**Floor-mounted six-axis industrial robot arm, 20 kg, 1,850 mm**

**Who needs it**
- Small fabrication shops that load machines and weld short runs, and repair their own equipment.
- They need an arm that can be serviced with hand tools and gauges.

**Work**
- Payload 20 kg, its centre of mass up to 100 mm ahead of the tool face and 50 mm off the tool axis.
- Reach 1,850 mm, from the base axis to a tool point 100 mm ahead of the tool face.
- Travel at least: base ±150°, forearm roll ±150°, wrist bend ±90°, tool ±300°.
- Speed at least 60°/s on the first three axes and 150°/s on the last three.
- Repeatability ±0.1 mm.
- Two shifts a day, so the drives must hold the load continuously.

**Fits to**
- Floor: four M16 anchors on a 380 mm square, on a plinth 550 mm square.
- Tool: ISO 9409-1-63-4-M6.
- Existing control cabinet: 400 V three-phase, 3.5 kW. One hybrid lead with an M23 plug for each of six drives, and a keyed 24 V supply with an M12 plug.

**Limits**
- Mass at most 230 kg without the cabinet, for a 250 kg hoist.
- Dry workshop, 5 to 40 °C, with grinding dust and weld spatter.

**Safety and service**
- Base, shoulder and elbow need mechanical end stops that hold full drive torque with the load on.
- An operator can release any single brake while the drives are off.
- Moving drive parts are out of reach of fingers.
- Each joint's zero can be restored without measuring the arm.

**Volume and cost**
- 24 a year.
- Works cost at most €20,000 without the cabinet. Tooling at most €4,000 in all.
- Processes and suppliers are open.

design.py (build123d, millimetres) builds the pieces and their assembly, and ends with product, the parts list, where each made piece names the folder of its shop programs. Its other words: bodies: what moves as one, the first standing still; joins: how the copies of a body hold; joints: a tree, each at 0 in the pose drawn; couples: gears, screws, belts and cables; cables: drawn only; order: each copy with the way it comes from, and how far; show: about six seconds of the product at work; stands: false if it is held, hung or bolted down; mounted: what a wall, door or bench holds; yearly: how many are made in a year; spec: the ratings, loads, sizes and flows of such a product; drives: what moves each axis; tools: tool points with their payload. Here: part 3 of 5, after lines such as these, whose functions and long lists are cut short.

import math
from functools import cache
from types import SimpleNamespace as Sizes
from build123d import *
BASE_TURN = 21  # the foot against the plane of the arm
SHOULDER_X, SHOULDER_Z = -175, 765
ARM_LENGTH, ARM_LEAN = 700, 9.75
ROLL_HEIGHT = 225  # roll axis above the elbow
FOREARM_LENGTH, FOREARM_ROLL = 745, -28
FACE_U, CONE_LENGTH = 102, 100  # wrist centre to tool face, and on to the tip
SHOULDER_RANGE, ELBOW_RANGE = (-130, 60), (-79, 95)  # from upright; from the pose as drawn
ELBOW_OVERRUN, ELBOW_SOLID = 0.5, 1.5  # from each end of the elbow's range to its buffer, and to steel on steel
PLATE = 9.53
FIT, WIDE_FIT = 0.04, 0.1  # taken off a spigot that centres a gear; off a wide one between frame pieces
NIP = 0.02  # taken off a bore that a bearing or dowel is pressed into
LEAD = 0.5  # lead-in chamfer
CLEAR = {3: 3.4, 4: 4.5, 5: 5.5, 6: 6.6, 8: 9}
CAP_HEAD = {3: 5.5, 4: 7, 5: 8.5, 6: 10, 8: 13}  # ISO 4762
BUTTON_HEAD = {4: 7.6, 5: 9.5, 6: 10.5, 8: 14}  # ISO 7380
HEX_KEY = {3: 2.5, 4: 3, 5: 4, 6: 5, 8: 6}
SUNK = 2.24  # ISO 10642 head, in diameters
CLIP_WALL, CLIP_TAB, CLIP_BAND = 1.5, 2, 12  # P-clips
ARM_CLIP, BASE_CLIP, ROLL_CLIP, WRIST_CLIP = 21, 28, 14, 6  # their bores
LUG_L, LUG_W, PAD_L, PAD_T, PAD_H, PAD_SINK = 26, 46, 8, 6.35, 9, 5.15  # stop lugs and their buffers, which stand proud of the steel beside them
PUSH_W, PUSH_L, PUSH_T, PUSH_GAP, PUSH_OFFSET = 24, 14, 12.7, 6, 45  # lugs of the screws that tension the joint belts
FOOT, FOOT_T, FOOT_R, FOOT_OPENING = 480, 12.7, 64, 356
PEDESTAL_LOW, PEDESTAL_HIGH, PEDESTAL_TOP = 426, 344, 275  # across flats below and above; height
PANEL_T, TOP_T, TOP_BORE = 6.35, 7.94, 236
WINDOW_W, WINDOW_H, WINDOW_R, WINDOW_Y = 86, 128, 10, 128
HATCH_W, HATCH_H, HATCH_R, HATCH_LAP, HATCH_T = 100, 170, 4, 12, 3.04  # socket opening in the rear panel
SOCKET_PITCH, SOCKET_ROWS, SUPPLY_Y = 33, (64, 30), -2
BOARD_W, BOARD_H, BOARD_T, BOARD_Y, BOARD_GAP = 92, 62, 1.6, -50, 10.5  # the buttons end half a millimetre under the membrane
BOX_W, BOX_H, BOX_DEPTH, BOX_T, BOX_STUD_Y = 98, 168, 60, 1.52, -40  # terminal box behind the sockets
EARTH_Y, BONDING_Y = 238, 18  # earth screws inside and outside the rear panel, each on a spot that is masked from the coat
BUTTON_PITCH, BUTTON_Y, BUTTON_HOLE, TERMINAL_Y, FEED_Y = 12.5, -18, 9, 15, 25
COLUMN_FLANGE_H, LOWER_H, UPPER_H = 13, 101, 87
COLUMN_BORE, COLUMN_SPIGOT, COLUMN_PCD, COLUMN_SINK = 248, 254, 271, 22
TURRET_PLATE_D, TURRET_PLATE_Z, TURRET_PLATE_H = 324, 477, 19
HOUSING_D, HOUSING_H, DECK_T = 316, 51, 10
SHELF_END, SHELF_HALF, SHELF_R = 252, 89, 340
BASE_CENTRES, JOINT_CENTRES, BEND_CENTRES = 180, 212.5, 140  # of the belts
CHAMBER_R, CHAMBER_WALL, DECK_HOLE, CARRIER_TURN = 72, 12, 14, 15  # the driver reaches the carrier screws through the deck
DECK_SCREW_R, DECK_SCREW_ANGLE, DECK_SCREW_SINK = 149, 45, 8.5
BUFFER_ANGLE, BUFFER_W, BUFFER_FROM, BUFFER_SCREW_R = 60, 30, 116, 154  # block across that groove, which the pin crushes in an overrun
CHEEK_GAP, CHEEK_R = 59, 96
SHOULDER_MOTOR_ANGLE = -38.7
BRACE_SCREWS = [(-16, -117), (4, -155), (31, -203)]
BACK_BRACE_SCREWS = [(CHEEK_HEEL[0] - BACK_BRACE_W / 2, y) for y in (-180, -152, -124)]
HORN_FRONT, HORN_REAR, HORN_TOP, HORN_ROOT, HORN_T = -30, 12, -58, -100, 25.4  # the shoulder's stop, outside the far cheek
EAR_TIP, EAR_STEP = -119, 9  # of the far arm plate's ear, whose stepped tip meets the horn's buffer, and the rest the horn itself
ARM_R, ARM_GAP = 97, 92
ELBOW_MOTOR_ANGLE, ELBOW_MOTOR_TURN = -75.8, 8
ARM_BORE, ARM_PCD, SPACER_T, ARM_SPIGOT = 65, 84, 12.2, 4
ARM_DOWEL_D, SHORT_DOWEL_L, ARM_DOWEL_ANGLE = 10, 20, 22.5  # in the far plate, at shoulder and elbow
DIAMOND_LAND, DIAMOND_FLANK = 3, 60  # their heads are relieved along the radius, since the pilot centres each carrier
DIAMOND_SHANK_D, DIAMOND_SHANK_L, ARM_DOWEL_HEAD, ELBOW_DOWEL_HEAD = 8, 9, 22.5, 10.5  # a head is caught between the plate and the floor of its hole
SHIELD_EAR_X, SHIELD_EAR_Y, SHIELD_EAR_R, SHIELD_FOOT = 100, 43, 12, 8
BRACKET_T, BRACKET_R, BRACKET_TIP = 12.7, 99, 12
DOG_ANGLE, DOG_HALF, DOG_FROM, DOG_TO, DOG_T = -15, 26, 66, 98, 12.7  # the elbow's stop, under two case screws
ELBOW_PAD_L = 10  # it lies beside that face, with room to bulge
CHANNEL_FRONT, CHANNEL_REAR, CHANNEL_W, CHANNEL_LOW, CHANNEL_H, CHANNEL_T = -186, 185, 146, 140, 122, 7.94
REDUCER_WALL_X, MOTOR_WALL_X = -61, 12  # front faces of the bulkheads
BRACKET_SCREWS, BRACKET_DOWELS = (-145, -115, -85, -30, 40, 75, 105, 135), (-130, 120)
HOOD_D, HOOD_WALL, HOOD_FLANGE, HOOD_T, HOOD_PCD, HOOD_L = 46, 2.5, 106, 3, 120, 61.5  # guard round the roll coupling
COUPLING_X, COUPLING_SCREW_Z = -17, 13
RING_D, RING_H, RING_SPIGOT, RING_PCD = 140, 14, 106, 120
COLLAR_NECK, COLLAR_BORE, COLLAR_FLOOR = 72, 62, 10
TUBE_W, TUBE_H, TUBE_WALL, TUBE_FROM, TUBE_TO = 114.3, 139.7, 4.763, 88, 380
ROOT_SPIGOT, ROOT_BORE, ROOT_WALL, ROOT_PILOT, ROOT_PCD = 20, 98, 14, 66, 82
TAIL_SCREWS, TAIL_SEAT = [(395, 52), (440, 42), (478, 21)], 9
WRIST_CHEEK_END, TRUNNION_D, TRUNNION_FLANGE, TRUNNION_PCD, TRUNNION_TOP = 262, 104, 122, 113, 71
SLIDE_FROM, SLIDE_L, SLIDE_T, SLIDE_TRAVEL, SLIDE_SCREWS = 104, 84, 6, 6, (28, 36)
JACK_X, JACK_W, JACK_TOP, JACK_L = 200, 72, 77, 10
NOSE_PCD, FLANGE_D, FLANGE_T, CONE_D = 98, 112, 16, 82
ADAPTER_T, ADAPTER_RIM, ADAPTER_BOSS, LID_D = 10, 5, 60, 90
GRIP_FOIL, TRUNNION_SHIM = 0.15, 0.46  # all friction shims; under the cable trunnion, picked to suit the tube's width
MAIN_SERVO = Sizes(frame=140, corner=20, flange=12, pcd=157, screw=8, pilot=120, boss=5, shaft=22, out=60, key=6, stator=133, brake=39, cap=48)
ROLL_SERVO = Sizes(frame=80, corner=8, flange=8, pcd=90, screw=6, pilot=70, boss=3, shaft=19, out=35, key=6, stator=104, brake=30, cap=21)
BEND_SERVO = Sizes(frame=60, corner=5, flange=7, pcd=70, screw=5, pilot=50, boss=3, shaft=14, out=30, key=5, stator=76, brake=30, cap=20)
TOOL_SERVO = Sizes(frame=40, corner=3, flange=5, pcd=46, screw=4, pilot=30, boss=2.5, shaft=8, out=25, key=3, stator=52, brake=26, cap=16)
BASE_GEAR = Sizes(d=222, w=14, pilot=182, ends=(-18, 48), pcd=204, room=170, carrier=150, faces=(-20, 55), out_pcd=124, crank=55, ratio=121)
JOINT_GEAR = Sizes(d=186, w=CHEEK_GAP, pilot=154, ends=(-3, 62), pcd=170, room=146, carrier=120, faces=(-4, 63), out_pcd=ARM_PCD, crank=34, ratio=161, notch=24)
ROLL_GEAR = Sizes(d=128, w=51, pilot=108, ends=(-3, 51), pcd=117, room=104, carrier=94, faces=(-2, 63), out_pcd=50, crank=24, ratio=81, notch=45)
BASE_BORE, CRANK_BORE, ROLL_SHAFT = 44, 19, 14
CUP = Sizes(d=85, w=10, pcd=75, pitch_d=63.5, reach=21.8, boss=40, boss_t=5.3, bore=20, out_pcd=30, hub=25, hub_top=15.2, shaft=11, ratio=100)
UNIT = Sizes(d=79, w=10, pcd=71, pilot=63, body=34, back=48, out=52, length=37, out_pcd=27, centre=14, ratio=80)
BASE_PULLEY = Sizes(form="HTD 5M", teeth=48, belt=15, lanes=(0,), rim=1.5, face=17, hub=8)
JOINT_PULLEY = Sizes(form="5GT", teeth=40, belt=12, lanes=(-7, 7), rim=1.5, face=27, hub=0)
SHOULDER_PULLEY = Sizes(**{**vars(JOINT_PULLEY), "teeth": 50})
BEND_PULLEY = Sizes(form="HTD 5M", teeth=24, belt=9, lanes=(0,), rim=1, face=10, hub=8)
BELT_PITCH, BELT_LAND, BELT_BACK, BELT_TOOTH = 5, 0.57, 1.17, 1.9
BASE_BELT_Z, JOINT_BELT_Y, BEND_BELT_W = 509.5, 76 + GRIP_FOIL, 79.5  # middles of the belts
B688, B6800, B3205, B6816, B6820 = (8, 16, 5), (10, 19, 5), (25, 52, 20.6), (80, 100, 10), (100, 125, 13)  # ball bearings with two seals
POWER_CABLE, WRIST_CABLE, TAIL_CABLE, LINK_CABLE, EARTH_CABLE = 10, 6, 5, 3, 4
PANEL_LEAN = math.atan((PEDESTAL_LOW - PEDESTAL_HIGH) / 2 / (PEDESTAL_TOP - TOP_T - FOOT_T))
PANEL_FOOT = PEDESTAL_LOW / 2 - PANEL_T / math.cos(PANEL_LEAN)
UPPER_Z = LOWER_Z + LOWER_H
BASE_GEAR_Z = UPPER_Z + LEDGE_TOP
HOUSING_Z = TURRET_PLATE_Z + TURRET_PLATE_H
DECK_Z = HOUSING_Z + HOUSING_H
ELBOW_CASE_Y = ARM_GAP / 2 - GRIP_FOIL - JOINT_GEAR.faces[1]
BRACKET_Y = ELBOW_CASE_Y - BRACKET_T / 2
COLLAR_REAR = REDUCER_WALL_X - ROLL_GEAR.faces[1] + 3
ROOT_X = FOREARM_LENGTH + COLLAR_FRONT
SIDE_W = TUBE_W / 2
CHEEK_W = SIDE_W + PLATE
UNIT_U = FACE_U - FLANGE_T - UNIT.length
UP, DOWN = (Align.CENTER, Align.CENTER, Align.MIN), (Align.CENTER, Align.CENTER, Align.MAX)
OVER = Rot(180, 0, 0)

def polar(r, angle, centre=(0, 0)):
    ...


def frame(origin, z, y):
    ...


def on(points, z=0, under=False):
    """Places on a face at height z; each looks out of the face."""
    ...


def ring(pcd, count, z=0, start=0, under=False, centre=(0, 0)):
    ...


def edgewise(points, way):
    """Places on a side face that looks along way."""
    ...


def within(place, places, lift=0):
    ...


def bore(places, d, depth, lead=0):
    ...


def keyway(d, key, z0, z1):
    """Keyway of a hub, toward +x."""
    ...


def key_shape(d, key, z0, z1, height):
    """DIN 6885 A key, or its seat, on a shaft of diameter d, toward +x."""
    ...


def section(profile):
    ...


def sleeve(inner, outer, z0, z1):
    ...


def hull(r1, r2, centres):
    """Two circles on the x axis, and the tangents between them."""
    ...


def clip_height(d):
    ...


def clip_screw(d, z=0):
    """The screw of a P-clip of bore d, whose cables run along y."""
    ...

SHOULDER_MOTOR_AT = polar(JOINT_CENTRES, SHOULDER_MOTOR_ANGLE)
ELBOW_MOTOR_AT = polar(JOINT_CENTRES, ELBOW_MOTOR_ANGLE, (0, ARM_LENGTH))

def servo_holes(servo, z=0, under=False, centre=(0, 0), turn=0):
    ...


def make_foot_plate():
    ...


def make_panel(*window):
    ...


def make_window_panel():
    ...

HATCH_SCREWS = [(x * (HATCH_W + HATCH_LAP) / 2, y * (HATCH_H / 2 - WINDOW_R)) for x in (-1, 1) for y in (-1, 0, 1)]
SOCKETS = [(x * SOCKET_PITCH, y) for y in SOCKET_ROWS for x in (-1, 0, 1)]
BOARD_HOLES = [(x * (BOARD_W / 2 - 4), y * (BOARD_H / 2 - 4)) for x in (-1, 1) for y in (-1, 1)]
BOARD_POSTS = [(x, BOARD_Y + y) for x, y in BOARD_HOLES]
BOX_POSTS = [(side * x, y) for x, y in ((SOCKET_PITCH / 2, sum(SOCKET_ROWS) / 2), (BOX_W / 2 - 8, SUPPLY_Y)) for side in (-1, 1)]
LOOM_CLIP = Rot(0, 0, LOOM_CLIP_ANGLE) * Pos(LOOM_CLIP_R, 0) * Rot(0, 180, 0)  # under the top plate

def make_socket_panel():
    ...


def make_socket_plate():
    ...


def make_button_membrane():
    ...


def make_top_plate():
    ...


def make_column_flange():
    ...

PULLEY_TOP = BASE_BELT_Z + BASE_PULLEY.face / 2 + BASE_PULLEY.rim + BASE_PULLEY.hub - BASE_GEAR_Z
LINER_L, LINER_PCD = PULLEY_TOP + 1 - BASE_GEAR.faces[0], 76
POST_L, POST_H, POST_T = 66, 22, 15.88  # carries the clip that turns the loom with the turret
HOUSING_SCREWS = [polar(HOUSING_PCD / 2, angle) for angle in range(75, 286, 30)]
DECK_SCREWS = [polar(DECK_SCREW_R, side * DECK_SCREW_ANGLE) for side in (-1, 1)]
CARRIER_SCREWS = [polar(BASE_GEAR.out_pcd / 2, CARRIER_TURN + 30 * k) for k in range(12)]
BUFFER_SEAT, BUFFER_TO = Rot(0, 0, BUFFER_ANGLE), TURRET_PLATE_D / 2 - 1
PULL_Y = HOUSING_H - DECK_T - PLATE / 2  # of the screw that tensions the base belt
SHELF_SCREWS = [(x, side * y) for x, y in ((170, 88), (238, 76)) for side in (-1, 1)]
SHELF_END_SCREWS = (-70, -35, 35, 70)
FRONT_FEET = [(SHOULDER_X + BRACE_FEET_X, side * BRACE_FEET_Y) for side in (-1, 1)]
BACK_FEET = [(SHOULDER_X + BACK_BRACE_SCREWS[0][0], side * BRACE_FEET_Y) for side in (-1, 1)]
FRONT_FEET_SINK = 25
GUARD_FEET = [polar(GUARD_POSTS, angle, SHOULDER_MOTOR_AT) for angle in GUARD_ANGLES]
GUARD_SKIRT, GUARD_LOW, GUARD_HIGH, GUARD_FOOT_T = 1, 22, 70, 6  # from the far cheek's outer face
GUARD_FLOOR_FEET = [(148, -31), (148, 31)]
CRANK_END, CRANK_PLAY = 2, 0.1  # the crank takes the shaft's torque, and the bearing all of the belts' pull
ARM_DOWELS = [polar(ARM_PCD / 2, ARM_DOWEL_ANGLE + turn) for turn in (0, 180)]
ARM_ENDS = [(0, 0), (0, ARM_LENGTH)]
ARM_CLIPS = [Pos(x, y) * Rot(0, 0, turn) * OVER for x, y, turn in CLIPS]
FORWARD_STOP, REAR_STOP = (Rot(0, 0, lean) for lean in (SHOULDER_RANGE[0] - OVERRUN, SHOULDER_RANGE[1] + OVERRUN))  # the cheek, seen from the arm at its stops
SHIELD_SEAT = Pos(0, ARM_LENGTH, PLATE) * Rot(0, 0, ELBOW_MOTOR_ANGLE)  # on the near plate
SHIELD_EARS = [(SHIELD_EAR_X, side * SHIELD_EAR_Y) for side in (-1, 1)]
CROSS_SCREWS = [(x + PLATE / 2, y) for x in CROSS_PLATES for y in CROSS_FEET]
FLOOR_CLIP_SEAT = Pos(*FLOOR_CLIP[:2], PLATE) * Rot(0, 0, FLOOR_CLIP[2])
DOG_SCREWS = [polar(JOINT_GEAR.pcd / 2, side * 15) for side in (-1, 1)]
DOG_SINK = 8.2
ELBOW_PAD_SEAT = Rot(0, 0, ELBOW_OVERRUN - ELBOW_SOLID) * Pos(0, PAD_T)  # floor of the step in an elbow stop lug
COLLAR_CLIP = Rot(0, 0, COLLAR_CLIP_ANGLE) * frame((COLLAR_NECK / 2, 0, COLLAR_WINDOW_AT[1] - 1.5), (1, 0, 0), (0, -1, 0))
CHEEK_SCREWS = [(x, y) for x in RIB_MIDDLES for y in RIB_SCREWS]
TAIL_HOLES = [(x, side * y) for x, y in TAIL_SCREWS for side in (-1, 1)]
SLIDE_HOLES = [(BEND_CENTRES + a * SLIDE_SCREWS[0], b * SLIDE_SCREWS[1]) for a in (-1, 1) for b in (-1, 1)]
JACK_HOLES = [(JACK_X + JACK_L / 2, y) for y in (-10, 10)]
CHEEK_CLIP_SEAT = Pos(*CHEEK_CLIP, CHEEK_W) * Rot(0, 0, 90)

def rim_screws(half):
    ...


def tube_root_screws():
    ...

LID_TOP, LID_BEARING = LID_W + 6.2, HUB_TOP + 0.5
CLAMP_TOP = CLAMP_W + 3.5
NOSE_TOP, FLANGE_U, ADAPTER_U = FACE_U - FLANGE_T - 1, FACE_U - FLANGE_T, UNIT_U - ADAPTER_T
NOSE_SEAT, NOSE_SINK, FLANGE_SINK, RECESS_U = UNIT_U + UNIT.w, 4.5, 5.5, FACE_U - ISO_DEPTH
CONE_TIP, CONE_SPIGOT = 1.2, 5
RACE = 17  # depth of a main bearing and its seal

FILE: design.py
def case_threads(g):
    if g is JOINT_GEAR:
        return [(ring(g.pcd, 12, under=True) + ring(g.pcd, 12, g.w), 8, 14)]
    return [(ring(g.pcd, 8, 0, 22.5, True), 5, 13)] if g is ROLL_GEAR else []


def carrier_threads(g):
    back, face = g.faces
    if g is JOINT_GEAR:
        return [(ring(g.out_pcd, 8, face) + ring(g.out_pcd, 8, back, under=True), 8, 17), ([Pos(0, 0, face + ARM_SPIGOT)], 6, 12)]
    if g is BASE_GEAR:
        return [(on(CARRIER_SCREWS, face), 8, 16), (ring(LINER_PCD, 4, back, under=True), 4, 10)]
    return [(ring(g.out_pcd, 12, face - 3), 6, 13)]


def make_gear_bearings(g):
    z0, z1 = g.ends
    with BuildPart() as bearings:
        for a, b in ((z0 + 3, z0 + RACE), (z1 - RACE, z1 - 3)):
            revolve(section([(g.carrier + 0.06, a), (g.room, a), (g.room, b), (g.carrier + 0.06, b)]), Axis.Z)
    return bearings.part


def disc_levels(g):
    z0, z1 = g.ends[0] + RACE, g.ends[1] - RACE
    return [(z0 + 0.3, (z0 + z1) / 2 - 0.3), ((z0 + z1) / 2 + 0.3, z1 - 0.3)]


def posts(g):
    """Places and diameter of the six posts that tie the carrier's flanges through the discs."""
    return ring((g.carrier + g.crank + 12) / 2, 6, g.ends[1] - RACE), (g.carrier - g.crank) / 4


def make_gear_carrier(g):
    (back, face), (places, d) = g.faces, posts(g)
    with BuildPart() as carrier:
        revolve(sleeve(0, g.carrier - FIT, back, g.ends[0] + RACE), Axis.Z)
        revolve(sleeve(0, g.carrier - FIT, g.ends[1] - RACE, face), Axis.Z)
        with Locations(*places):
            Cylinder(d / 2, g.ends[1] - g.ends[0] - 2 * RACE, align=DOWN)
        if g is JOINT_GEAR:
            revolve(sleeve(0, ARM_BORE - FIT, back - ARM_SPIGOT, back), Axis.Z)
            revolve(sleeve(0, ARM_BORE - FIT, face, face + ARM_SPIGOT), Axis.Z)
            bore(on(ARM_DOWELS, face) + on(ARM_DOWELS, back, True), ARM_DOWEL_D, 11)
        if g is ROLL_GEAR:
            bore([Pos(0, 0, face)], COLLAR_NECK, 3)
        bore([Pos(0, 0, face if g is BASE_GEAR else g.ends[1] - RACE + 8)], g.crank + 0.06, face - back + ARM_SPIGOT)
        for holes, m, depth in carrier_threads(g):
            bore(holes, m, depth)
    return carrier.part


def make_gear_discs(g):
    places, d = posts(g)
    with BuildPart() as discs:
        for a, b in disc_levels(g):
            revolve(sleeve(g.crank + 8.1, g.room - 0.2, a, b), Axis.Z)
        bore(places, d + 0.06, g.w + RACE + 20)
    return discs.part


def make_gear_crank(g):
    end = g.ends[1] - RACE + 7.9
    with BuildPart() as crank:
        if g is BASE_GEAR:
            revolve(sleeve(BASE_BORE, g.crank - 0.02, g.faces[0] + 4, PULLEY_TOP), Axis.Z)
            add(key_shape(g.crank, 6, PULLEY_TOP - 26, PULLEY_TOP - 2, 6))
        elif g is JOINT_GEAR:
            revolve(sleeve(CRANK_BORE, g.crank, g.faces[0] - CRANK_END, end), Axis.Z)
        else:
            revolve(sleeve(0, g.crank, g.faces[0], end), Axis.Z)
            revolve(section([(0, -42), (ROLL_SHAFT - 0.02, -42, LEAD), (ROLL_SHAFT - 0.02, g.faces[0]), (0, g.faces[0])]), Axis.Z)
            add(key_shape(ROLL_SHAFT, 5, -40, -22, 5))
        revolve(sleeve(g.crank - 2, g.crank + 8, g.ends[0] + RACE + 0.1, g.ends[1] - RACE - 0.1), Axis.Z)  # eccentrics with their rollers
        if g is JOINT_GEAR:
            keyway(CRANK_BORE, 6, g.faces[0] - CRANK_END, end)
    return crank.part


# ---- Bought: strain wave gears; teeth are drawn smooth and the cam round
def make_circular_spline():
    with BuildPart() as spline:
        revolve(section([(CUP.pitch_d + 0.1, 0), (CUP.d - FIT, 0, 0.8), (CUP.d - FIT, CUP.w, 0.8), (CUP.pitch_d + 0.1, CUP.w)]), Axis.Z)
        bore(ring(CUP.pcd, 12, CUP.w), CLEAR[4], CUP.w)
    return spline.part


def make_flexspline():
    d, low = CUP.pitch_d - 0.4, -CUP.reach
    with BuildPart() as cup:
        revolve(section([(CUP.bore, low), (CUP.boss, low), (CUP.boss, low + 0.6), (d - 0.8, low + 0.6, 2.5), (d - 0.8, -0.8), (d, 0), (d, CUP.w - 0.2), (d - 2.4, CUP.w - 0.2),
                         (d - 2.4, low + 1.4, 2), (CUP.boss, low + 1.4), (CUP.boss, low + CUP.boss_t), (CUP.bore, low + CUP.boss_t)]), Axis.Z)
        bore(ring(CUP.out_pcd, 8, low + CUP.boss_t), CLEAR[4], CUP.boss_t)
    return cup.part


def make_wave_generator():
    with BuildPart() as plug:
        revolve(section([(CUP.shaft, 0), (CUP.pitch_d - 3, 0), (CUP.pitch_d - 3, CUP.w - 0.3), (56, CUP.w - 0.3), (56, CUP.w / 2), (48, CUP.w / 2), (48, CUP.w - 0.3),
                         (CUP.hub, CUP.w - 0.3), (CUP.hub, CUP.hub_top), (CUP.shaft, CUP.hub_top)]), Axis.Z)
        with Locations(*ring(52, 23, CUP.w / 2 + 1)):
            Sphere(2.2)
        keyway(CUP.shaft, 4, 0, CUP.hub_top)
    return plug.part


def make_unit_case():
    with BuildPart() as case:
        revolve(section([(43.4, -2), (UNIT.back - FIT, -2), (UNIT.back - FIT, 0), (UNIT.d, 0), (UNIT.d, UNIT.w), (UNIT.pilot - FIT, UNIT.w), (UNIT.pilot - FIT, UNIT.body, LEAD), (UNIT.out + 0.1, UNIT.body),
                         (UNIT.out + 0.1, 30), (UNIT.out + 6.1, 27), (UNIT.out + 0.1, 24), (UNIT.out + 0.1, 20), (46, 20), (46, 7), (43.4, 7)]), Axis.Z)
        bore(ring(UNIT.pcd, 6, UNIT.w), CLEAR[4], UNIT.w)
    return case.part


UNIT_THREADS = [(ring(UNIT.out_pcd, 6, UNIT.length), 5, 10)]


def make_unit_output():
    with BuildPart() as output:
        revolve(section([(41.4, 0), (43.2, 0), (43.2, 21), (UNIT.out, 21), (UNIT.out, 24), (UNIT.out + 6, 27), (UNIT.out, 30), (UNIT.out, UNIT.length, LEAD), (UNIT.centre, UNIT.length),
                         (UNIT.centre, UNIT.length - 5), (0, UNIT.length - 5), (0, 20), (41.4, 20)]), Axis.Z)
        bore(*UNIT_THREADS[0])
    return output.part


UNIT_SET_SCREW = frame((0, TOOL_SERVO.shaft / 2 + 5.99, 9.3), (0, 1, 0), (0, 0, 1))


def make_unit_input():
    with BuildPart() as plug:
        revolve(section([(TOOL_SERVO.shaft, -5), (18, -5), (18, 0), (41.3, 0), (41.3, 6.5), (18, 6.5), (18, 12), (TOOL_SERVO.shaft, 12)]), Axis.Z)
        keyway(TOOL_SERVO.shaft, TOOL_SERVO.key, -5, 12)
        bore([UNIT_SET_SCREW], 4, 7)
    return plug.part

# ---- Bought: belt drives; z = 0 is the middle of the belt, and the hub lies below it
def pitch_radius(p):
    return p.teeth * BELT_PITCH / (2 * math.pi)


def set_screw_place(p, d, hub=True):
    """A set screw of 6 mm, square to the key, with its tip on the shaft."""
    return frame((0, d / 2 + 5.99, -p.face / 2 - p.rim - p.hub / 2 if hub else 0), (0, 1, 0), (0, 0, 1))


def make_pulley(p, d, key, hub=True, flanged=True):
    """Only the reducer's pulley has flanges, so that the endless belt slides onto the motor's."""
    r, half = pitch_radius(p) - BELT_LAND, p.face / 2
    with BuildPart() as pulley:
        with BuildSketch():
            Circle(r)
            with PolarLocations(r, p.teeth):
                Trapezoid(4.4, 4.4, 80, rotation=90, mode=Mode.SUBTRACT)
        extrude(amount=half if flanged else half + p.rim, both=True)
        for side in (-1, 1) if flanged else ():
            revolve(sleeve(0, 2 * r + 5, side * half, side * (half + p.rim)), Axis.Z)
        if flanged and len(p.lanes) > 1:
            Cylinder(r + 2.5, 1)  # parts the two belts
        if hub:
            revolve(sleeve(0, d + 16, -half - p.rim - p.hub, -half - p.rim), Axis.Z)
        Hole(d / 2)
        keyway(d, key, -p.face - p.hub, p.face)
        reach = 3 if hub else r
        bore([set_screw_place(p, d, hub) * Pos(0, 0, reach)], 4, reach + 8)
    return pulley.part


def belt_run(p, q, centres):
    """Sizes of a belt from pulley p to pulley q: where it leaves them, in degrees, its free span, its length and its teeth."""
    r1, r2 = pitch_radius(p), pitch_radius(q)
    leave = math.acos((r1 - r2) / centres)
    span = centres * math.sin(leave)
    length = 2 * (span + r2 * leave + r1 * (math.pi - leave))
    return Sizes(r1=r1, r2=r2, centres=centres, leave=math.degrees(leave), span=span, length=length, teeth=round(length / BELT_PITCH))


def belt_point(run, s, h):
    """The point s along the pitch line, clockwise from where it leaves the first pulley, and h outside it."""
    wrap = 2 * run.r2 * math.radians(run.leave)
    if s < run.span:
        return polar(s, run.leave - 90, polar(run.r1 + h, run.leave))
    if s < run.span + wrap:
        return polar(run.r2 + h, run.leave - math.degrees((s - run.span) / run.r2), (run.centres, 0))
    if s < 2 * run.span + wrap:
        return polar(s - run.span - wrap, -run.leave - 90, polar(run.r2 + h, -run.leave, (run.centres, 0)))
    return polar(run.r1 + h, run.leave + math.degrees((run.length - s) / run.r1))


def belt_phase(p, q, centres):
    """Turns of the first and second pulley that put their grooves under the belt's teeth."""
    run, one, two = belt_run(p, q, centres), 360 / p.teeth, 360 / q.teeth
    return (run.leave + one / 2) % one, (run.leave + two * (run.span * run.teeth / run.length - 0.5)) % two


def make_belt(p, q, centres):
    run = belt_run(p, q, centres)
    tooth = [(-1.65, 0), (-1.2, BELT_TOOTH), (1.2, BELT_TOOTH), (1.65, 0)]
    with BuildPart() as belt:
        with BuildSketch():
            add(hull(run.r1 + BELT_BACK, run.r2 + BELT_BACK, centres))
            Polygon(*[belt_point(run, (k + 0.5) * run.length / run.teeth + u, 0.03 - BELT_LAND - depth) for k in range(run.teeth) for u, depth in tooth][::-1], align=None, mode=Mode.SUBTRACT)
        extrude(amount=p.belt / 2, both=True)
    return belt.part


COUPLING_SCREWS = [frame((0, d / 2 + 5.99, z), (0, 1, 0), (0, 0, 1)) for d, z in ((ROLL_SERVO.shaft, -COUPLING_SCREW_Z), (ROLL_SHAFT, COUPLING_SCREW_Z))]


def make_coupling():
    with BuildPart() as coupling:
        revolve(section([(ROLL_SERVO.shaft, -22), (36, -22, 1), (36, -5), (32, -5), (32, 5), (36, 5), (36, 22, 1), (ROLL_SHAFT, 22), (ROLL_SHAFT, 0), (ROLL_SERVO.shaft, 0)]), Axis.Z)
        keyway(ROLL_SERVO.shaft, ROLL_SERVO.key, -22, 0)
        keyway(ROLL_SHAFT, 5, 0, 22)
        bore([p * Pos(0, 0, 6) for p in COUPLING_SCREWS], 4, 13)
    return coupling.part


# ---- Bought: small parts
def make_race(size, outer):
    d, od, width = size
    middle = (d + od) / 2
    with BuildPart() as race:
        split_d = d + 0.3 * (od - d)
        if outer:
            revolve(section([(split_d + 0.1, 0.3), (middle + 0.2 * (od - d), 0.3), (middle + 0.2 * (od - d), 0), (od, 0, 0.3), (od, width, 0.3), (middle + 0.2 * (od - d), width),
                             (middle + 0.2 * (od - d), width - 0.3), (split_d + 0.1, width - 0.3), (split_d + 0.1, 0.65 * width), (middle + 0.1, width / 2), (split_d + 0.1, 0.35 * width)]), Axis.Z)
        else:
            revolve(section([(d, 0), (split_d, 0), (split_d, 0.35 * width), (middle, width / 2), (split_d, 0.65 * width), (split_d, width), (d, width)]), Axis.Z)
    return race.part


@cache
def make_screw(standard, m, length):
    """z = 0 is the face that bears on the work, or the top of a countersunk head or a set screw."""
    head = {"ISO4762": [(m, 0), (CAP_HEAD[m], 0), (CAP_HEAD[m], m, 0.1 * m), (0, m)],
            "ISO7380": [(m, 0), (BUTTON_HEAD.get(m, 0), 0), (BUTTON_HEAD.get(m, 0), 0.08 * m), (0.9 * BUTTON_HEAD.get(m, 0), 0.22 * m), (0.75 * m, 0.55 * m), (0, 0.55 * m)],
            "ISO10642": [(m, (1 - SUNK) * m / 2), (SUNK * m, 0), (0, 0)]}.get(standard, [(m, 0), (0, 0)])
    key = {"ISO4762": HEX_KEY[m], "ISO4026": m / 2, "ROD": 0}.get(standard, HEX_KEY[m] * 0.8)
    with BuildPart() as screw:
        revolve(section([(0, -length), (m, -length, min(0.12 * m, 0.6)), *head]), Axis.Z)
        if key:
            with BuildSketch(Plane.XY.offset(head[-1][1])):
                RegularPolygon(key / 2, 6, major_radius=False)
            extrude(amount=-0.4 * m, mode=Mode.SUBTRACT)
    return screw.part


def make_dowel(d, length):
    with BuildPart() as dowel:
        revolve(section([(0, 0), (d, 0, d / 10), (d, length, d / 10), (0, length)]), Axis.Z)
    return dowel.part


def make_diamond_pin(d, head):
    """Its round shank is pressed in up to the shoulder at z = 0; its head bears only on two lands, which look along y."""
    r, half, shank = (d - FIT) / 2, DIAMOND_LAND / 2, DIAMOND_SHANK_D + NIP
    land = math.sqrt(r ** 2 - half ** 2)
    with BuildPart() as pin:
        revolve(section([(0, -DIAMOND_SHANK_L), (shank, -DIAMOND_SHANK_L, LEAD), (shank, 0), (2 * r, 0), (2 * r, head, d / 10), (0, head)]), Axis.Z)
        with BuildSketch():
            Circle(d)
            waist = half + land / math.tan(math.radians(DIAMOND_FLANK))
            tip = waist * math.tan(math.radians(DIAMOND_FLANK))
            Polygon((waist, 0), (0, tip), (-waist, 0), (0, -tip), align=None, mode=Mode.SUBTRACT)
        extrude(amount=head, mode=Mode.SUBTRACT)
    return pin.part


def make_sleeve(inner, outer, length):
    with BuildPart() as tube:
        revolve(sleeve(inner, outer, 0, length), Axis.Z)
    return tube.part


def make_o_ring(inner, cord):
    with BuildPart() as seal:
        Torus((inner + cord) / 2, cord / 2)
    return seal.part


def make_key(d, key, z0, z1):
    return key_shape(d, key, z0, z1, key)


def make_grommet(hole, inner):
    with BuildPart() as grommet:
        revolve(section([(inner, -2, 0.5), (hole + 4, -2, 1), (hole + 4, 0), (hole, 0), (hole, PLATE), (hole + 1.6, PLATE), (hole - 1, PLATE + 3), (inner, PLATE + 3, 0.5)]), Axis.Z)
    return grommet.part


def make_clip(d):
    """P-clip; the cables run along y, and the tab lies on z = 0 toward -x."""
    with BuildPart() as clip:
        with BuildSketch(Plane.XZ):
            with Locations((0, clip_height(d))):
                Circle(clip_height(d))
            Rectangle(CLIP_BAND / 2 - clip_screw(d).position.X, CLIP_TAB, align=(Align.MAX, Align.MIN))
            with Locations((0, clip_height(d))):
                Circle(d / 2, mode=Mode.SUBTRACT)
        extrude(amount=CLIP_BAND / 2, both=True)
        bore([clip_screw(d, CLIP_TAB)], CLEAR[4], CLIP_TAB)
    return clip.part


TIE_Z, TIE_W, TIE_T = -34, 2.5, 1  # on the tool servo


def make_cable_tie():
    """Drawn round the tool servo and its lead, which lies on the +y face."""
    half = TOOL_SERVO.frame / 2
    with BuildPart() as tie:
        with BuildSketch(Plane.XY.offset(TIE_Z)) as band:
            Polygon((-half, -half), (half, -half), (half, half), (2, half + WRIST_CABLE + 0.3), (-2, half + WRIST_CABLE + 0.3), (-half, half), align=None)
            inside = band.sketch
            offset(amount=TIE_T)
            add(inside, mode=Mode.SUBTRACT)
            with Locations((half + 0.5, 0)):
                Rectangle(3.5, 4.5, align=(Align.MIN, Align.CENTER))
        extrude(amount=TIE_W / 2, both=True)
    return tie.part


def make_shaft_seal(d, outer, height):
    """Its lip looks toward z = 0."""
    with BuildPart() as seal:
        revolve(section([(d, 0.6), (d + 2, 0.3), (d + 3, height - 1), (outer - 2, height - 1), (outer - 2, 0), (outer, 0), (outer, height, 0.3), (d + 1.4, height)]), Axis.Z)
    return seal.part


def make_deck_plug():
    with BuildPart() as plug:
        revolve(section([(0, 0), (DECK_HOLE + 0.4, 0), (DECK_HOLE + 0.4, -8, 1), (DECK_HOLE - 3, -8), (DECK_HOLE - 3, -1.5), (0, -1.5)]), Axis.Z)
    return plug.part


def make_earth_nut():
    with BuildPart() as nut:
        with BuildSketch():
            RegularPolygon(8 / 2, 6, major_radius=False)
            Circle(5 / 2, mode=Mode.SUBTRACT)
        extrude(amount=4.7)
    return nut.part


def make_flange_nut():
    """DIN 6923 M8; its teeth are left off."""
    with BuildPart() as nut:
        with BuildSketch():
            RegularPolygon(13 / 2, 6, major_radius=False)
        extrude(amount=8)
        revolve(section([(0, 0), (17.9, 0), (17.9, 1.2), (13, 2.3), (0, 2.3)]), Axis.Z)
        Hole(8 / 2)
    return nut.part


EARTH_WASHER_T = 0.6
RING_TERMINAL_BARE_HOLE = 5.3  # hole in the palm
RING_TERMINAL_BARE_B = 8.5  # palm width
RING_TERMINAL_BARE_T = 1.7  # palm thickness
RING_TERMINAL_BARE_L = 20  # length overall
RING_TERMINAL_BARE_TUBE = 4.8  # tube diameter
RING_TERMINAL_BARE_INNER = 3.1  # tube bore
RING_TERMINAL_BARE_BARREL = 7  # tube length for the crimp


def make_ring_terminal_bare_lug():
    end = RING_TERMINAL_BARE_L - RING_TERMINAL_BARE_B / 2
    with BuildPart() as lug:
        with BuildSketch():
            Circle(RING_TERMINAL_BARE_B / 2)
            with Locations((RING_TERMINAL_BARE_B / 4, 0)):
                Rectangle(RING_TERMINAL_BARE_B / 2 + 0.2, RING_TERMINAL_BARE_B)
            Circle(RING_TERMINAL_BARE_HOLE / 2, mode=Mode.SUBTRACT)
        extrude(amount=RING_TERMINAL_BARE_T)
        with BuildSketch(Plane.YZ.offset(RING_TERMINAL_BARE_B / 2)):  # the flat palm opens into the tube
            with Locations((0, RING_TERMINAL_BARE_T / 2)):
                RectangleRounded(RING_TERMINAL_BARE_B, RING_TERMINAL_BARE_T, 0.2 * RING_TERMINAL_BARE_T)
        with BuildSketch(Plane.YZ.offset(end - RING_TERMINAL_BARE_BARREL)):
            with Locations((0, RING_TERMINAL_BARE_TUBE / 2)):
                RectangleRounded(RING_TERMINAL_BARE_TUBE, RING_TERMINAL_BARE_TUBE, RING_TERMINAL_BARE_TUBE / 2 - 0.02)  # as good as round
        loft()
        with BuildSketch(Plane.YZ.offset(end - RING_TERMINAL_BARE_BARREL)):
            with Locations((0, RING_TERMINAL_BARE_TUBE / 2)):
                Circle(RING_TERMINAL_BARE_TUBE / 2)
        extrude(amount=RING_TERMINAL_BARE_BARREL)
        with BuildSketch(Plane.YZ.offset(end)):
            with Locations((0, RING_TERMINAL_BARE_TUBE / 2)):
                Circle(RING_TERMINAL_BARE_INNER / 2)
        extrude(amount=-RING_TERMINAL_BARE_BARREL, mode=Mode.SUBTRACT)
        with Locations((end - RING_TERMINAL_BARE_BARREL + 1.3, 0, RING_TERMINAL_BARE_TUBE)):
            Cylinder(0.8, RING_TERMINAL_BARE_TUBE, mode=Mode.SUBTRACT)  # to see that the wire is home
    return lug.part


SOCKET_BACK = 16


def make_socket_nut(neck):
    with BuildPart() as nut:
        with BuildSketch():
            RegularPolygon(neck / 2 + 2, 6, major_radius=False, rotation=30)
            Circle(neck / 2, mode=Mode.SUBTRACT)
        extrude(amount=-4)
    return nut.part


def make_socket(neck, d, wall=HATCH_T):
    """Panel socket; z = 0 is the wall's inner face."""
    with BuildPart() as socket:
        revolve(section([(0, -SOCKET_BACK), (neck - 2, -SOCKET_BACK), (neck - 2, -7), (neck, -7), (neck, wall), (neck + 7, wall), (neck + 7, wall + 3), (d, wall + 3),
                         (d, wall + 20, LEAD), (d - 3, wall + 20), (d - 3, wall + 8), (0, wall + 8)]), Axis.Z)
        with Locations((0, d / 2 - 1.5, wall + 8)):
            Box(2, 2, 10, align=UP)  # key
    return socket.part


CODING_HOLES, CODING_PIN, CODING_DEPTH = ring(15, 6, HATCH_T + 8), 2, 4


def make_motor_socket():
    """Each axis has its pin in another hole, so that no drive's plug enters a wrong socket."""
    with BuildPart() as socket:
        add(make_socket(20, 23))
        bore(CODING_HOLES, CODING_PIN, CODING_DEPTH)
    return socket.part


LEAD_PLUG_END = BOX_T + 45


def make_lead_plug(p):
    with BuildPart() as plug:
        revolve(section([(p.thread, BOX_T + 3), (p.d, BOX_T + 3, LEAD), (p.d, LEAD_PLUG_END - 10), (p.d - 5, LEAD_PLUG_END), (0, LEAD_PLUG_END), (0, BOX_T + 21), (p.thread, BOX_T + 21)]), Axis.Z)
    return plug.part


def standoff_threads(s):
    return [([OVER, Pos(0, 0, s.length)], s.m, s.depth)]


def make_standoff(s):
    with BuildPart() as standoff:
        Cylinder(0.59 * s.flats, s.length, align=UP)
        chamfer(standoff.edges().filter_by(GeomType.CIRCLE), 0.08 * s.flats)  # turned ends, which cut the hexagon's corners
        with BuildSketch():
            RegularPolygon(s.flats / 2, 6, major_radius=False, rotation=30)
        extrude(amount=s.length, mode=Mode.INTERSECT)
        bore(*standoff_threads(s)[0])
    return standoff.part


# ---- Where everything stands
UPRIGHT = Rot(90, 0, 0)  # a plate in the plane of the arm, its z toward the viewer
BASE = Rot(0, 0, BASE_TURN)
PANEL = frame((-PANEL_FOOT, 0, FOOT_T), (-math.cos(PANEL_LEAN), 0, math.sin(PANEL_LEAN)), (math.sin(PANEL_LEAN), 0, math.cos(PANEL_LEAN)))
PANELS = [BASE * Rot(0, 0, 45 * k) * PANEL for k in range(8)]
HATCH = PANELS[4] * Pos(0, WINDOW_Y, PANEL_T)
BOARD = HATCH * Pos(0, BOARD_Y, -BOARD_GAP - BOARD_T)
BOX = HATCH * Pos(0, 0, -BOX_DEPTH)
MOTOR_SOCKETS, LEAD_SOCKETS = within(HATCH, on(SOCKETS)), within(BOX, on(SOCKETS, under=True))
EARTH, BONDING = PANELS[4] * Pos(0, EARTH_Y) * OVER, PANELS[4] * Pos(0, BONDING_Y, PANEL_T)
EARTH_SEATS = [EARTH, BOX * Pos(0, BOX_STUD_Y) * Rot(0, 0, 90), BOX * Pos(0, BOX_STUD_Y, -BOX_T) * OVER]
EARTH_LUGS = [seat * Pos(0, 0, EARTH_WASHER_T) for seat in EARTH_SEATS]  # the washers' teeth lie on the bare metal
OVER_LUGS = [lug * Pos(0, 0, RING_TERMINAL_BARE_T) for lug in EARTH_LUGS]
BASE_CASE, BASE_CARRIER = BASE * Pos(0, 0, BASE_GEAR_Z), Pos(0, 0, BASE_GEAR_Z)
LINER_SCREWS = within(BASE_CARRIER, ring(LINER_PCD, 4, BASE_GEAR.faces[0] - 6, under=True))
POST = Rot(0, 0, 45) * frame((clip_height(BASE_CLIP), 0, LINER_SCREWS[0].position.Z - POST_H / 2), (-1, 0, 0), (0, 0, 1))
BASE_CLIPS = [BASE * Pos(0, 0, PEDESTAL_TOP - TOP_T) * LOOM_CLIP, POST]
TURRET, HOUSING = Pos(0, 0, TURRET_PLATE_Z), Pos(0, 0, HOUSING_Z)
SHELF_PLATE = frame((SHELF_END, 0, HOUSING_Z), (1, 0, 0), (0, 0, 1))
SHOULDER = Pos(SHOULDER_X, 0, SHOULDER_Z)
NEAR_CHEEK, FAR_CHEEK = (SHOULDER * Pos(0, y, 0) * UPRIGHT for y in (-CHEEK_GAP / 2, CHEEK_GAP / 2 + PLATE))
ARM = SHOULDER * Rot(0, ARM_LEAN, 0)
NEAR_ARM, FAR_ARM = (ARM * Pos(0, y, 0) * UPRIGHT for y in (-ARM_GAP / 2, ARM_GAP / 2 + PLATE))
SHOULDER_CASE, SHOULDER_CARRIER = (place * Pos(0, CHEEK_GAP / 2, 0) * UPRIGHT for place in (SHOULDER, ARM))
HEAD = Pos((ARM * Pos(0, 0, ARM_LENGTH)).position)
ELBOW_CASE = HEAD * Pos(0, ELBOW_CASE_Y, 0) * Rot(-90, 0, 0) * Rot(0, 0, -30)
ELBOW_CARRIER = ARM * Pos(0, ELBOW_CASE_Y, ARM_LENGTH) * Rot(-90, 0, 0)
INPUT_FACE, OUTPUT_FACE = Pos(0, 0, JOINT_GEAR.faces[0]) * OVER * Rot(0, 0, -2 * ARM_DOWEL_ANGLE), Pos(0, 0, JOINT_GEAR.faces[1])
ON_SHIM, ON_SPACER = Pos(0, 0, GRIP_FOIL), Pos(0, 0, SPACER_T)
SPACER_SEATS = [SHOULDER_CARRIER * OUTPUT_FACE, ELBOW_CARRIER * INPUT_FACE]
JOINT_SPACERS = [seat * ON_SHIM for seat in SPACER_SEATS]
SHOULDER_HUB, ELBOW_HUB = SHOULDER_CARRIER * INPUT_FACE * ON_SHIM, JOINT_SPACERS[1] * ON_SPACER * ON_SHIM
ARM_SHIMS = [SHOULDER_CARRIER * INPUT_FACE, SHOULDER_HUB * ON_SPACER, ELBOW_CARRIER * OUTPUT_FACE, *SPACER_SEATS, *[place * ON_SPACER for place in (*JOINT_SPACERS, ELBOW_HUB)]]
SHOULDER_CAP, ELBOW_CAP = NEAR_ARM * Pos(0, 0, PLATE), FAR_ARM * Pos(0, ARM_LENGTH) * OVER
BRACKET, FLOOR = HEAD * Pos(0, ELBOW_CASE_Y, 0) * UPRIGHT, HEAD * Pos(0, 0, CHANNEL_LOW)
CLIP_PLACES = within(FAR_ARM, ARM_CLIPS)
DOG = BRACKET * Rot(0, 0, DOG_ANGLE) * Pos(0, 0, BRACKET_T)
STOP_LUG = FAR_ARM * FORWARD_STOP * frame((HORN_FRONT, HORN_TOP - 2 - LUG_L / 2, 0), (0, 0, -1), (-1, 0, 0))
STOP_PADS = [STOP_LUG * frame((0, PAD_SINK, PLATE / 2), (0, -1, 0), (0, 0, 1)),
             FAR_CHEEK * frame((HORN_REAR, EAR_TIP + EAR_STEP - 1 - PAD_L / 2, (PLATE + CHEEK_GAP - ARM_GAP) / 2), (1, 0, 0), (0, 0, 1))]
ELBOW_LUGS = [NEAR_ARM * Pos(*ARM_ENDS[1], -PLATE / 2) * Rot(0, 0, DOG_ANGLE + ARM_LEAN - end + side * (ELBOW_SOLID + DOG_HALF)) * face for end, side, face in zip(ELBOW_RANGE, (1, -1), (Pos(), OVER))]
ELBOW_PADS = [lug * ELBOW_PAD_SEAT * frame((DOG_FROM + ELBOW_PAD_L / 2, 0, 0), (0, -1, 0), (0, 0, 1)) for lug in ELBOW_LUGS]
FOREARM = HEAD * Pos(-FOREARM_LENGTH, 0, ROLL_HEIGHT) * Rot(FOREARM_ROLL, 0, 0)
GEAR_SIDE, CABLE_SIDE = FOREARM * Rot(-90, 0, 0), FOREARM * UPRIGHT
SIDES = (GEAR_SIDE, CABLE_SIDE)
TOOL = FOREARM * frame((0, 0, 0), (-1, 0, 0), (0, -1, 0))


def in_channel(x):
    """On the roll axis, with z toward the wrist."""
    return HEAD * frame((x, 0, ROLL_HEIGHT), (-1, 0, 0), (0, 0, 1))


def in_forearm(x):
    return FOREARM * frame((x, 0, 0), (-1, 0, 0), (0, 0, 1))


def belt_drive(p, q, centres, first, second, hubs):
    """Places of a belt and its two pulleys, whose hubs point along hubs."""
    z = -Vector(hubs)
    belt = frame(first, z, z.cross(Vector(second) - Vector(first)))
    one, two = belt_phase(p, q, centres)
    return belt, belt * Rot(0, 0, one), belt * Pos(centres, 0) * Rot(0, 0, two)


def keyed_to(pulley, place):
    """place, turned about its z until its key lies in the pulley's keyway."""
    return Location(Plane(place.position, x_dir=Plane(pulley).x_dir, z_dir=Plane(place).z_dir))


def point(place, *at):
    return (place * Pos(*at)).position


ACROSS = Plane(GEAR_SIDE).z_dir
BASE_MOTOR = frame((BASE_CENTRES, 0, DECK_Z), (0, 0, -1), (-1, 0, 0))
SHOULDER_MOTOR = FAR_CHEEK * frame((*SHOULDER_MOTOR_AT, PLATE), (0, 0, -1), (0, 1, 0))
ELBOW_MOTOR = NEAR_ARM * Pos(*ELBOW_MOTOR_AT) * Rot(0, 0, 180 + ELBOW_MOTOR_TURN)
MOTOR_WALL = in_channel(MOTOR_WALL_X + PLATE)
ROLL_MOTOR = MOTOR_WALL
BEND_MOTOR = GEAR_SIDE * Pos(BEND_CENTRES, 0, SIDE_W - SLIDE_T) * Rot(0, 0, -90)
TOOL_MOTOR = TOOL * Pos(0, 0, ADAPTER_U)
BASE_BELT = belt_drive(BASE_PULLEY, BASE_PULLEY, BASE_CENTRES, (0, 0, BASE_BELT_Z), (BASE_CENTRES, 0, BASE_BELT_Z), (0, 0, 1))
SHOULDER_BELT = belt_drive(SHOULDER_PULLEY, JOINT_PULLEY, JOINT_CENTRES, *(point(SHOULDER * UPRIGHT, *at, -JOINT_BELT_Y) for at in ((0, 0), SHOULDER_MOTOR_AT)), (0, -1, 0))
ELBOW_BELT = belt_drive(JOINT_PULLEY, JOINT_PULLEY, JOINT_CENTRES, *(point(ARM * UPRIGHT, *at, JOINT_BELT_Y) for at in (ARM_ENDS[1], ELBOW_MOTOR_AT)), (0, 1, 0))
BEND_BELT = belt_drive(BEND_PULLEY, BEND_PULLEY, BEND_CENTRES, *(point(GEAR_SIDE, x, 0, BEND_BELT_W) for x in (0, BEND_CENTRES)), -ACROSS)
SHOULDER_SHAFT, ELBOW_SHAFT, BEND_INPUT = keyed_to(SHOULDER_BELT[1], SHOULDER_HUB), keyed_to(ELBOW_BELT[1], ELBOW_HUB), keyed_to(BEND_BELT[1], GEAR_SIDE)
ROLL_CASE = in_channel(REDUCER_WALL_X)
ROLL_CARRIER = in_forearm(FOREARM_LENGTH + REDUCER_WALL_X)
ROLL_RING, COLLAR, ROOT = in_channel(CHANNEL_FRONT), in_forearm(FOREARM_LENGTH + COLLAR_REAR), in_forearm(ROOT_X)
COUPLING, REDUCER_WALL = in_channel(COUPLING_X), in_channel(REDUCER_WALL_X + PLATE)
TOOL_UNIT = TOOL * Pos(0, 0, UNIT_U)
SHIELD = NEAR_ARM * SHIELD_SEAT
MAIN_MOTORS = (BASE_MOTOR, SHOULDER_MOTOR, ELBOW_MOTOR)
SERVO_NUTS = [p for motor in MAIN_MOTORS[1:] for p in within(motor, servo_holes(MAIN_SERVO, PLATE))]
PUSH_POINTS = [motor * Pos(PUSH_OFFSET, MAIN_SERVO.frame / 2, -PUSH_T / 2) for motor in (SHOULDER_MOTOR, ELBOW_MOTOR * Rot(0, 0, 180))]  # on the edges of their flanges
ROLL_CLIPS = [FLOOR * FLOOR_CLIP_SEAT, COLLAR * COLLAR_CLIP]
MAIN_ROTORS = [keyed_to(belt[2], motor) for belt, motor in zip((BASE_BELT, SHOULDER_BELT, ELBOW_BELT), MAIN_MOTORS)]


def servo_screws(place, servo):
    return within(place, servo_holes(servo, -servo.flange, True))


def arm_screws(plate, end, near):
    return within(plate, ring(ARM_PCD, 8, PLATE * near, under=not near, centre=ARM_ENDS[end]))


def cheek_screws(points):
    return within(FAR_CHEEK, on(points, under=True)) + within(NEAR_CHEEK, on(points, PLATE))


CASE_HOLES = [polar(JOINT_GEAR.pcd / 2, 30 * k) for k in range(12)]
CAP, BUTTON, FLUSH, SET, STUD = "ISO4762", "ISO7380", "ISO10642", "ISO4026", "ROD"
# Screws are class 12.9 with cap heads and 10.9 with others; all but those on plastics and the earth take medium threadlocker, which also seals threads that reach grease;
# the cone's stud is dry, and comes out of the flange by its hexagon socket
SCREWS = {  # name: standard, thread, length, places
    "Earth screw": (CAP, 5, 8, OVER_LUGS[:1]),
    "Earth stud": (CAP, 5, 12, OVER_LUGS[1:2]),
    "Bonding screw": (CAP, 5, 6, [BONDING * Pos(0, 0, EARTH_WASHER_T)]),
    "Box screw": (CAP, 4, 10, within(HATCH, on(BOX_POSTS, HATCH_T)) + within(BOX, on(BOX_POSTS, -BOX_T, True))),
    "Socket plate screw": (BUTTON, 5, 10, within(HATCH, on(HATCH_SCREWS, HATCH_T))),
    "Standoff screw": (CAP, 3, 8, within(HATCH, on(BOARD_POSTS, HATCH_T))),
    "Board screw": (CAP, 3, 6, within(BOARD, on(BOARD_HOLES, under=True))),
    "Lower ring screw": (CAP, 8, 90, within(BASE, ring(COLUMN_PCD, 8, UPPER_Z - COLUMN_SINK))),
    "Upper ring screw": (CAP, 8, 80, within(BASE, ring(COLUMN_PCD, 8, UPPER_Z + UPPER_H - COLUMN_SINK, 22.5))),
    "Base reducer screw": (CAP, 8, 30, within(BASE_CASE, ring(BASE_GEAR.pcd, 8, BASE_GEAR.w))),
    "Liner screw": (CAP, 4, 12, LINER_SCREWS[2:]),
    "Post screw": (CAP, 4, 35, [p * Pos(0, 0, POST_H) for p in LINER_SCREWS[:2]]),
    "Buffer screw": (CAP, 4, 16, [TURRET * BUFFER_SEAT * Pos(BUFFER_SCREW_R, 0) * OVER]),
    "Turret plate screw": (CAP, 8, 20, within(TURRET, on(CARRIER_SCREWS, TURRET_PLATE_H - 9))),
    "Housing screw": (CAP, 6, 25, within(TURRET, on(HOUSING_SCREWS, 7, True))),
    "Deck screw": (CAP, 8, 60, within(HOUSING, on(DECK_SCREWS, HOUSING_H - DECK_SCREW_SINK))),
    "Front brace foot screw": (CAP, 8, 40, within(HOUSING, on(FRONT_FEET, FRONT_FEET_SINK, True))),
    "Back brace foot screw": (CAP, 8, 25, within(HOUSING, on(BACK_FEET, HOUSING_H - DECK_T, True))),
    "Shelf end screw": (CAP, 4, 16, within(SHELF_PLATE, on([(x, HOUSING_H - DECK_T / 2) for x in SHELF_END_SCREWS], PLATE))),
    "Pull screw": (CAP, 5, 25, within(SHELF_PLATE, on([(0, PULL_Y)], PLATE))),
    "Shelf guard screw": (CAP, 4, 10, within(HOUSING, on(SHELF_SCREWS, HOUSING_H - DECK_T - 5, True))),
    "Front brace screw": (BUTTON, 8, 25, cheek_screws(BRACE_SCREWS)[2:]),
    "Horn screw": (CAP, 8, 50, within(FAR_CHEEK, on(BRACE_SCREWS[:2], -HORN_T, True))),
    "Back brace screw": (BUTTON, 8, 25, cheek_screws(BACK_BRACE_SCREWS)),
    "Shoulder case screw": (BUTTON, 8, 20, cheek_screws(CASE_HOLES)),
    "Shoulder guard screw": (CAP, 4, 12, within(FAR_CHEEK, on(GUARD_FEET, -GUARD_FOOT_T, True))),
    "Guard floor screw": (CAP, 4, 12, within(FAR_CHEEK * Rot(0, 0, SHOULDER_MOTOR_ANGLE), on(GUARD_FLOOR_FEET, -GUARD_FOOT_T, True))),
    "Servo screw": (CAP, 8, 30, [p for motor in MAIN_MOTORS for p in servo_screws(motor, MAIN_SERVO)]),

    "Push screw": (CAP, 6, 30, [p * frame((0, 30, 0), (0, 1, 0), (0, 0, 1)) for p in PUSH_POINTS]),
    "Shoulder arm screw": (BUTTON, 8, 35, arm_screws(FAR_ARM, 0, False) + arm_screws(NEAR_ARM, 0, True)),
    "Elbow output screw": (BUTTON, 8, 25, arm_screws(FAR_ARM, 1, False)),
    "Elbow input screw": (BUTTON, 8, 50, arm_screws(NEAR_ARM, 1, True)),
    "Shoulder cap stud": (STUD, 6, 40, [SHOULDER_CAP * Pos(0, 0, 13.5)]),
    "Elbow cap stud": (STUD, 6, 30, [ELBOW_CAP * Pos(0, 0, 13.5)]),
    "Clip screw": (BUTTON, 4, 6, [p * clip_screw(d, CLIP_TAB) for d, clips in ((ARM_CLIP, CLIP_PLACES), (BASE_CLIP, BASE_CLIPS[1:])) for p in clips]),
    "Long clip screw": (BUTTON, 4, 8, [p * clip_screw(d, CLIP_TAB) for d, clips in ((BASE_CLIP, BASE_CLIPS[:1]), (ROLL_CLIP, ROLL_CLIPS), (WRIST_CLIP, [CABLE_SIDE * CHEEK_CLIP_SEAT])) for p in clips]),
    "Elbow guard screw": (CAP, 4, 16, within(SHIELD, on(SHIELD_EARS, SHIELD_FOOT))),
    "Coupling guard screw": (CAP, 4, 10, within(REDUCER_WALL, ring(HOOD_PCD, 2, -HOOD_T, under=True))),
    "Elbow case screw": (BUTTON, 8, 25, within(BRACKET, on(CASE_HOLES[1:-1], BRACKET_T))),
    "Dog screw": (CAP, 8, 30, within(DOG, on(DOG_SCREWS, DOG_T - DOG_SINK))),
    "Bracket screw": (CAP, 6, 20, within(FLOOR, on([(x, BRACKET_Y) for x in BRACKET_SCREWS], PLATE))),
    "Cross plate screw": (CAP, 5, 20, within(FLOOR, on(CROSS_SCREWS, under=True))),
    "Roll case screw": (CAP, 5, 20, within(ROLL_CASE, ring(ROLL_GEAR.pcd, 8, -PLATE, 22.5, True))),
    "Roll servo screw": (CAP, 6, 16, servo_screws(ROLL_MOTOR, ROLL_SERVO)),
    "Bearing ring screw": (BUTTON, 5, 16, within(ROLL_RING, ring(RING_PCD, 6, -PLATE, under=True))),
    "Collar screw": (CAP, 6, 20, within(COLLAR, ring(ROLL_GEAR.out_pcd, 12, COLLAR_FLOOR))),
    "Root screw": (CAP, 6, 25, within(ROOT, ring(ROOT_PCD, 6, ROOT_WALL, 30))),
    "Tube screw": (FLUSH, 5, 12, within(GEAR_SIDE, tube_root_screws())),
    "Wrist cheek screw": (BUTTON, 5, 25, [p for side in SIDES for p in within(side, on(CHEEK_SCREWS, CHEEK_W))]),
    "Trunnion screw": (BUTTON, 4, 12, [p for side in SIDES for p in within(side, ring(TRUNNION_PCD, 8, TRUNNION_TOP, 22.5))]),
    "Cover screw": (FLUSH, 3, 10, [p for side in SIDES for p in within(side, rim_screws(TUBE_H / 2))]),
    "Root cheek screw": (CAP, 4, 16, [p for side in SIDES for p in within(side, on(TAIL_HOLES, SIDE_W + TAIL_SEAT))]),
    "Bend servo screw": (CAP, 5, 12, servo_screws(BEND_MOTOR, BEND_SERVO)),
    "Slide screw": (CAP, 5, 16, within(GEAR_SIDE, on(SLIDE_HOLES, CHEEK_W))),
    "Jack block screw": (CAP, 4, 16, within(GEAR_SIDE, on(JACK_HOLES, JACK_TOP))),
    "Jack screw": (CAP, 4, 30, within(GEAR_SIDE, edgewise([(JACK_X + JACK_L, 0, JACK_W)], (1, 0, 0)))),
    "Input lid screw": (CAP, 4, 25, within(GEAR_SIDE, ring(CUP.pcd, 12, LID_TOP + 1))),
    "Cup screw": (CAP, 4, 16, within(GEAR_SIDE, ring(CUP.out_pcd, 8, CLAMP_TOP))),
    "Nose screw": (CAP, 4, 12, within(TOOL, ring(NOSE_PCD, 6, NOSE_TOP - NOSE_SINK, 30))),
    "Tool reducer screw": (CAP, 4, 25, within(TOOL, ring(UNIT.pcd, 6, UNIT_U - ADAPTER_RIM, under=True))),
    "Tool servo screw": (CAP, 4, 12, within(TOOL_MOTOR, servo_holes(TOOL_SERVO, -TOOL_SERVO.flange, True)[::2])),
    "Flange screw": (CAP, 5, 12, within(TOOL, ring(UNIT.out_pcd, 6, RECESS_U - FLANGE_SINK))),
    "Cone stud": (SET, 6, 20, [TOOL * Pos(0, 0, FACE_U + CONE_SPIGOT)]),
    "Set screw": (SET, 4, 6, [BASE_BELT[1] * set_screw_place(BASE_PULLEY, BASE_GEAR.crank), BASE_BELT[2] * set_screw_place(BASE_PULLEY, MAIN_SERVO.shaft),
                              *[p * set_screw_place(JOINT_PULLEY, MAIN_SERVO.shaft, False) for p in (*SHOULDER_BELT[1:], *ELBOW_BELT[1:])],
                              BEND_BELT[1] * set_screw_place(BEND_PULLEY, B6800[0], False), BEND_BELT[2] * set_screw_place(BEND_PULLEY, BEND_SERVO.shaft), *within(COUPLING, COUPLING_SCREWS),
                              TOOL_UNIT * UNIT_SET_SCREW]),
}


def screws(name):
    return [place * make_screw(*SCREWS[name][:3]) for place in SCREWS[name][3]]


def copies(piece, *places):
    return [place * piece for place in places]


if __name__ == "__main__":
    assembly = Compound(children=[
        BASE * make_foot_plate(),  # Foot plate-1
        PANELS[0] * make_window_panel(),  # Window panel-1
        PANELS[4] * make_socket_panel(),  # Socket panel-1
        *copies(make_panel(), *PANELS[1:4], *PANELS[5:]),  # Panel
        BASE * Pos(0, 0, PEDESTAL_TOP - TOP_T) * make_top_plate(),  # Top plate-1
        BASE * Pos(0, 0, PEDESTAL_TOP) * make_column_flange(),  # Column flange-1
        HATCH * make_socket_plate(),  # Socket plate-1
        HATCH * Pos(0, BOARD_Y + BUTTON_Y, HATCH_T) * make_button_membrane(),  # Button membrane-1
        *copies(make_motor_socket(), *MOTOR_SOCKETS),  # Motor socket
        *copies(make_dowel(CODING_PIN, 12), *[socket * hole * Pos(0, 0, -CODING_DEPTH) for socket, hole in zip(MOTOR_SOCKETS, CODING_HOLES)]),  # Coding pin
        HATCH * Pos(0, SUPPLY_Y) * make_socket(16, 12),  # Supply socket-1
        *copies(make_socket_nut(20), *MOTOR_SOCKETS),  # Motor socket nut
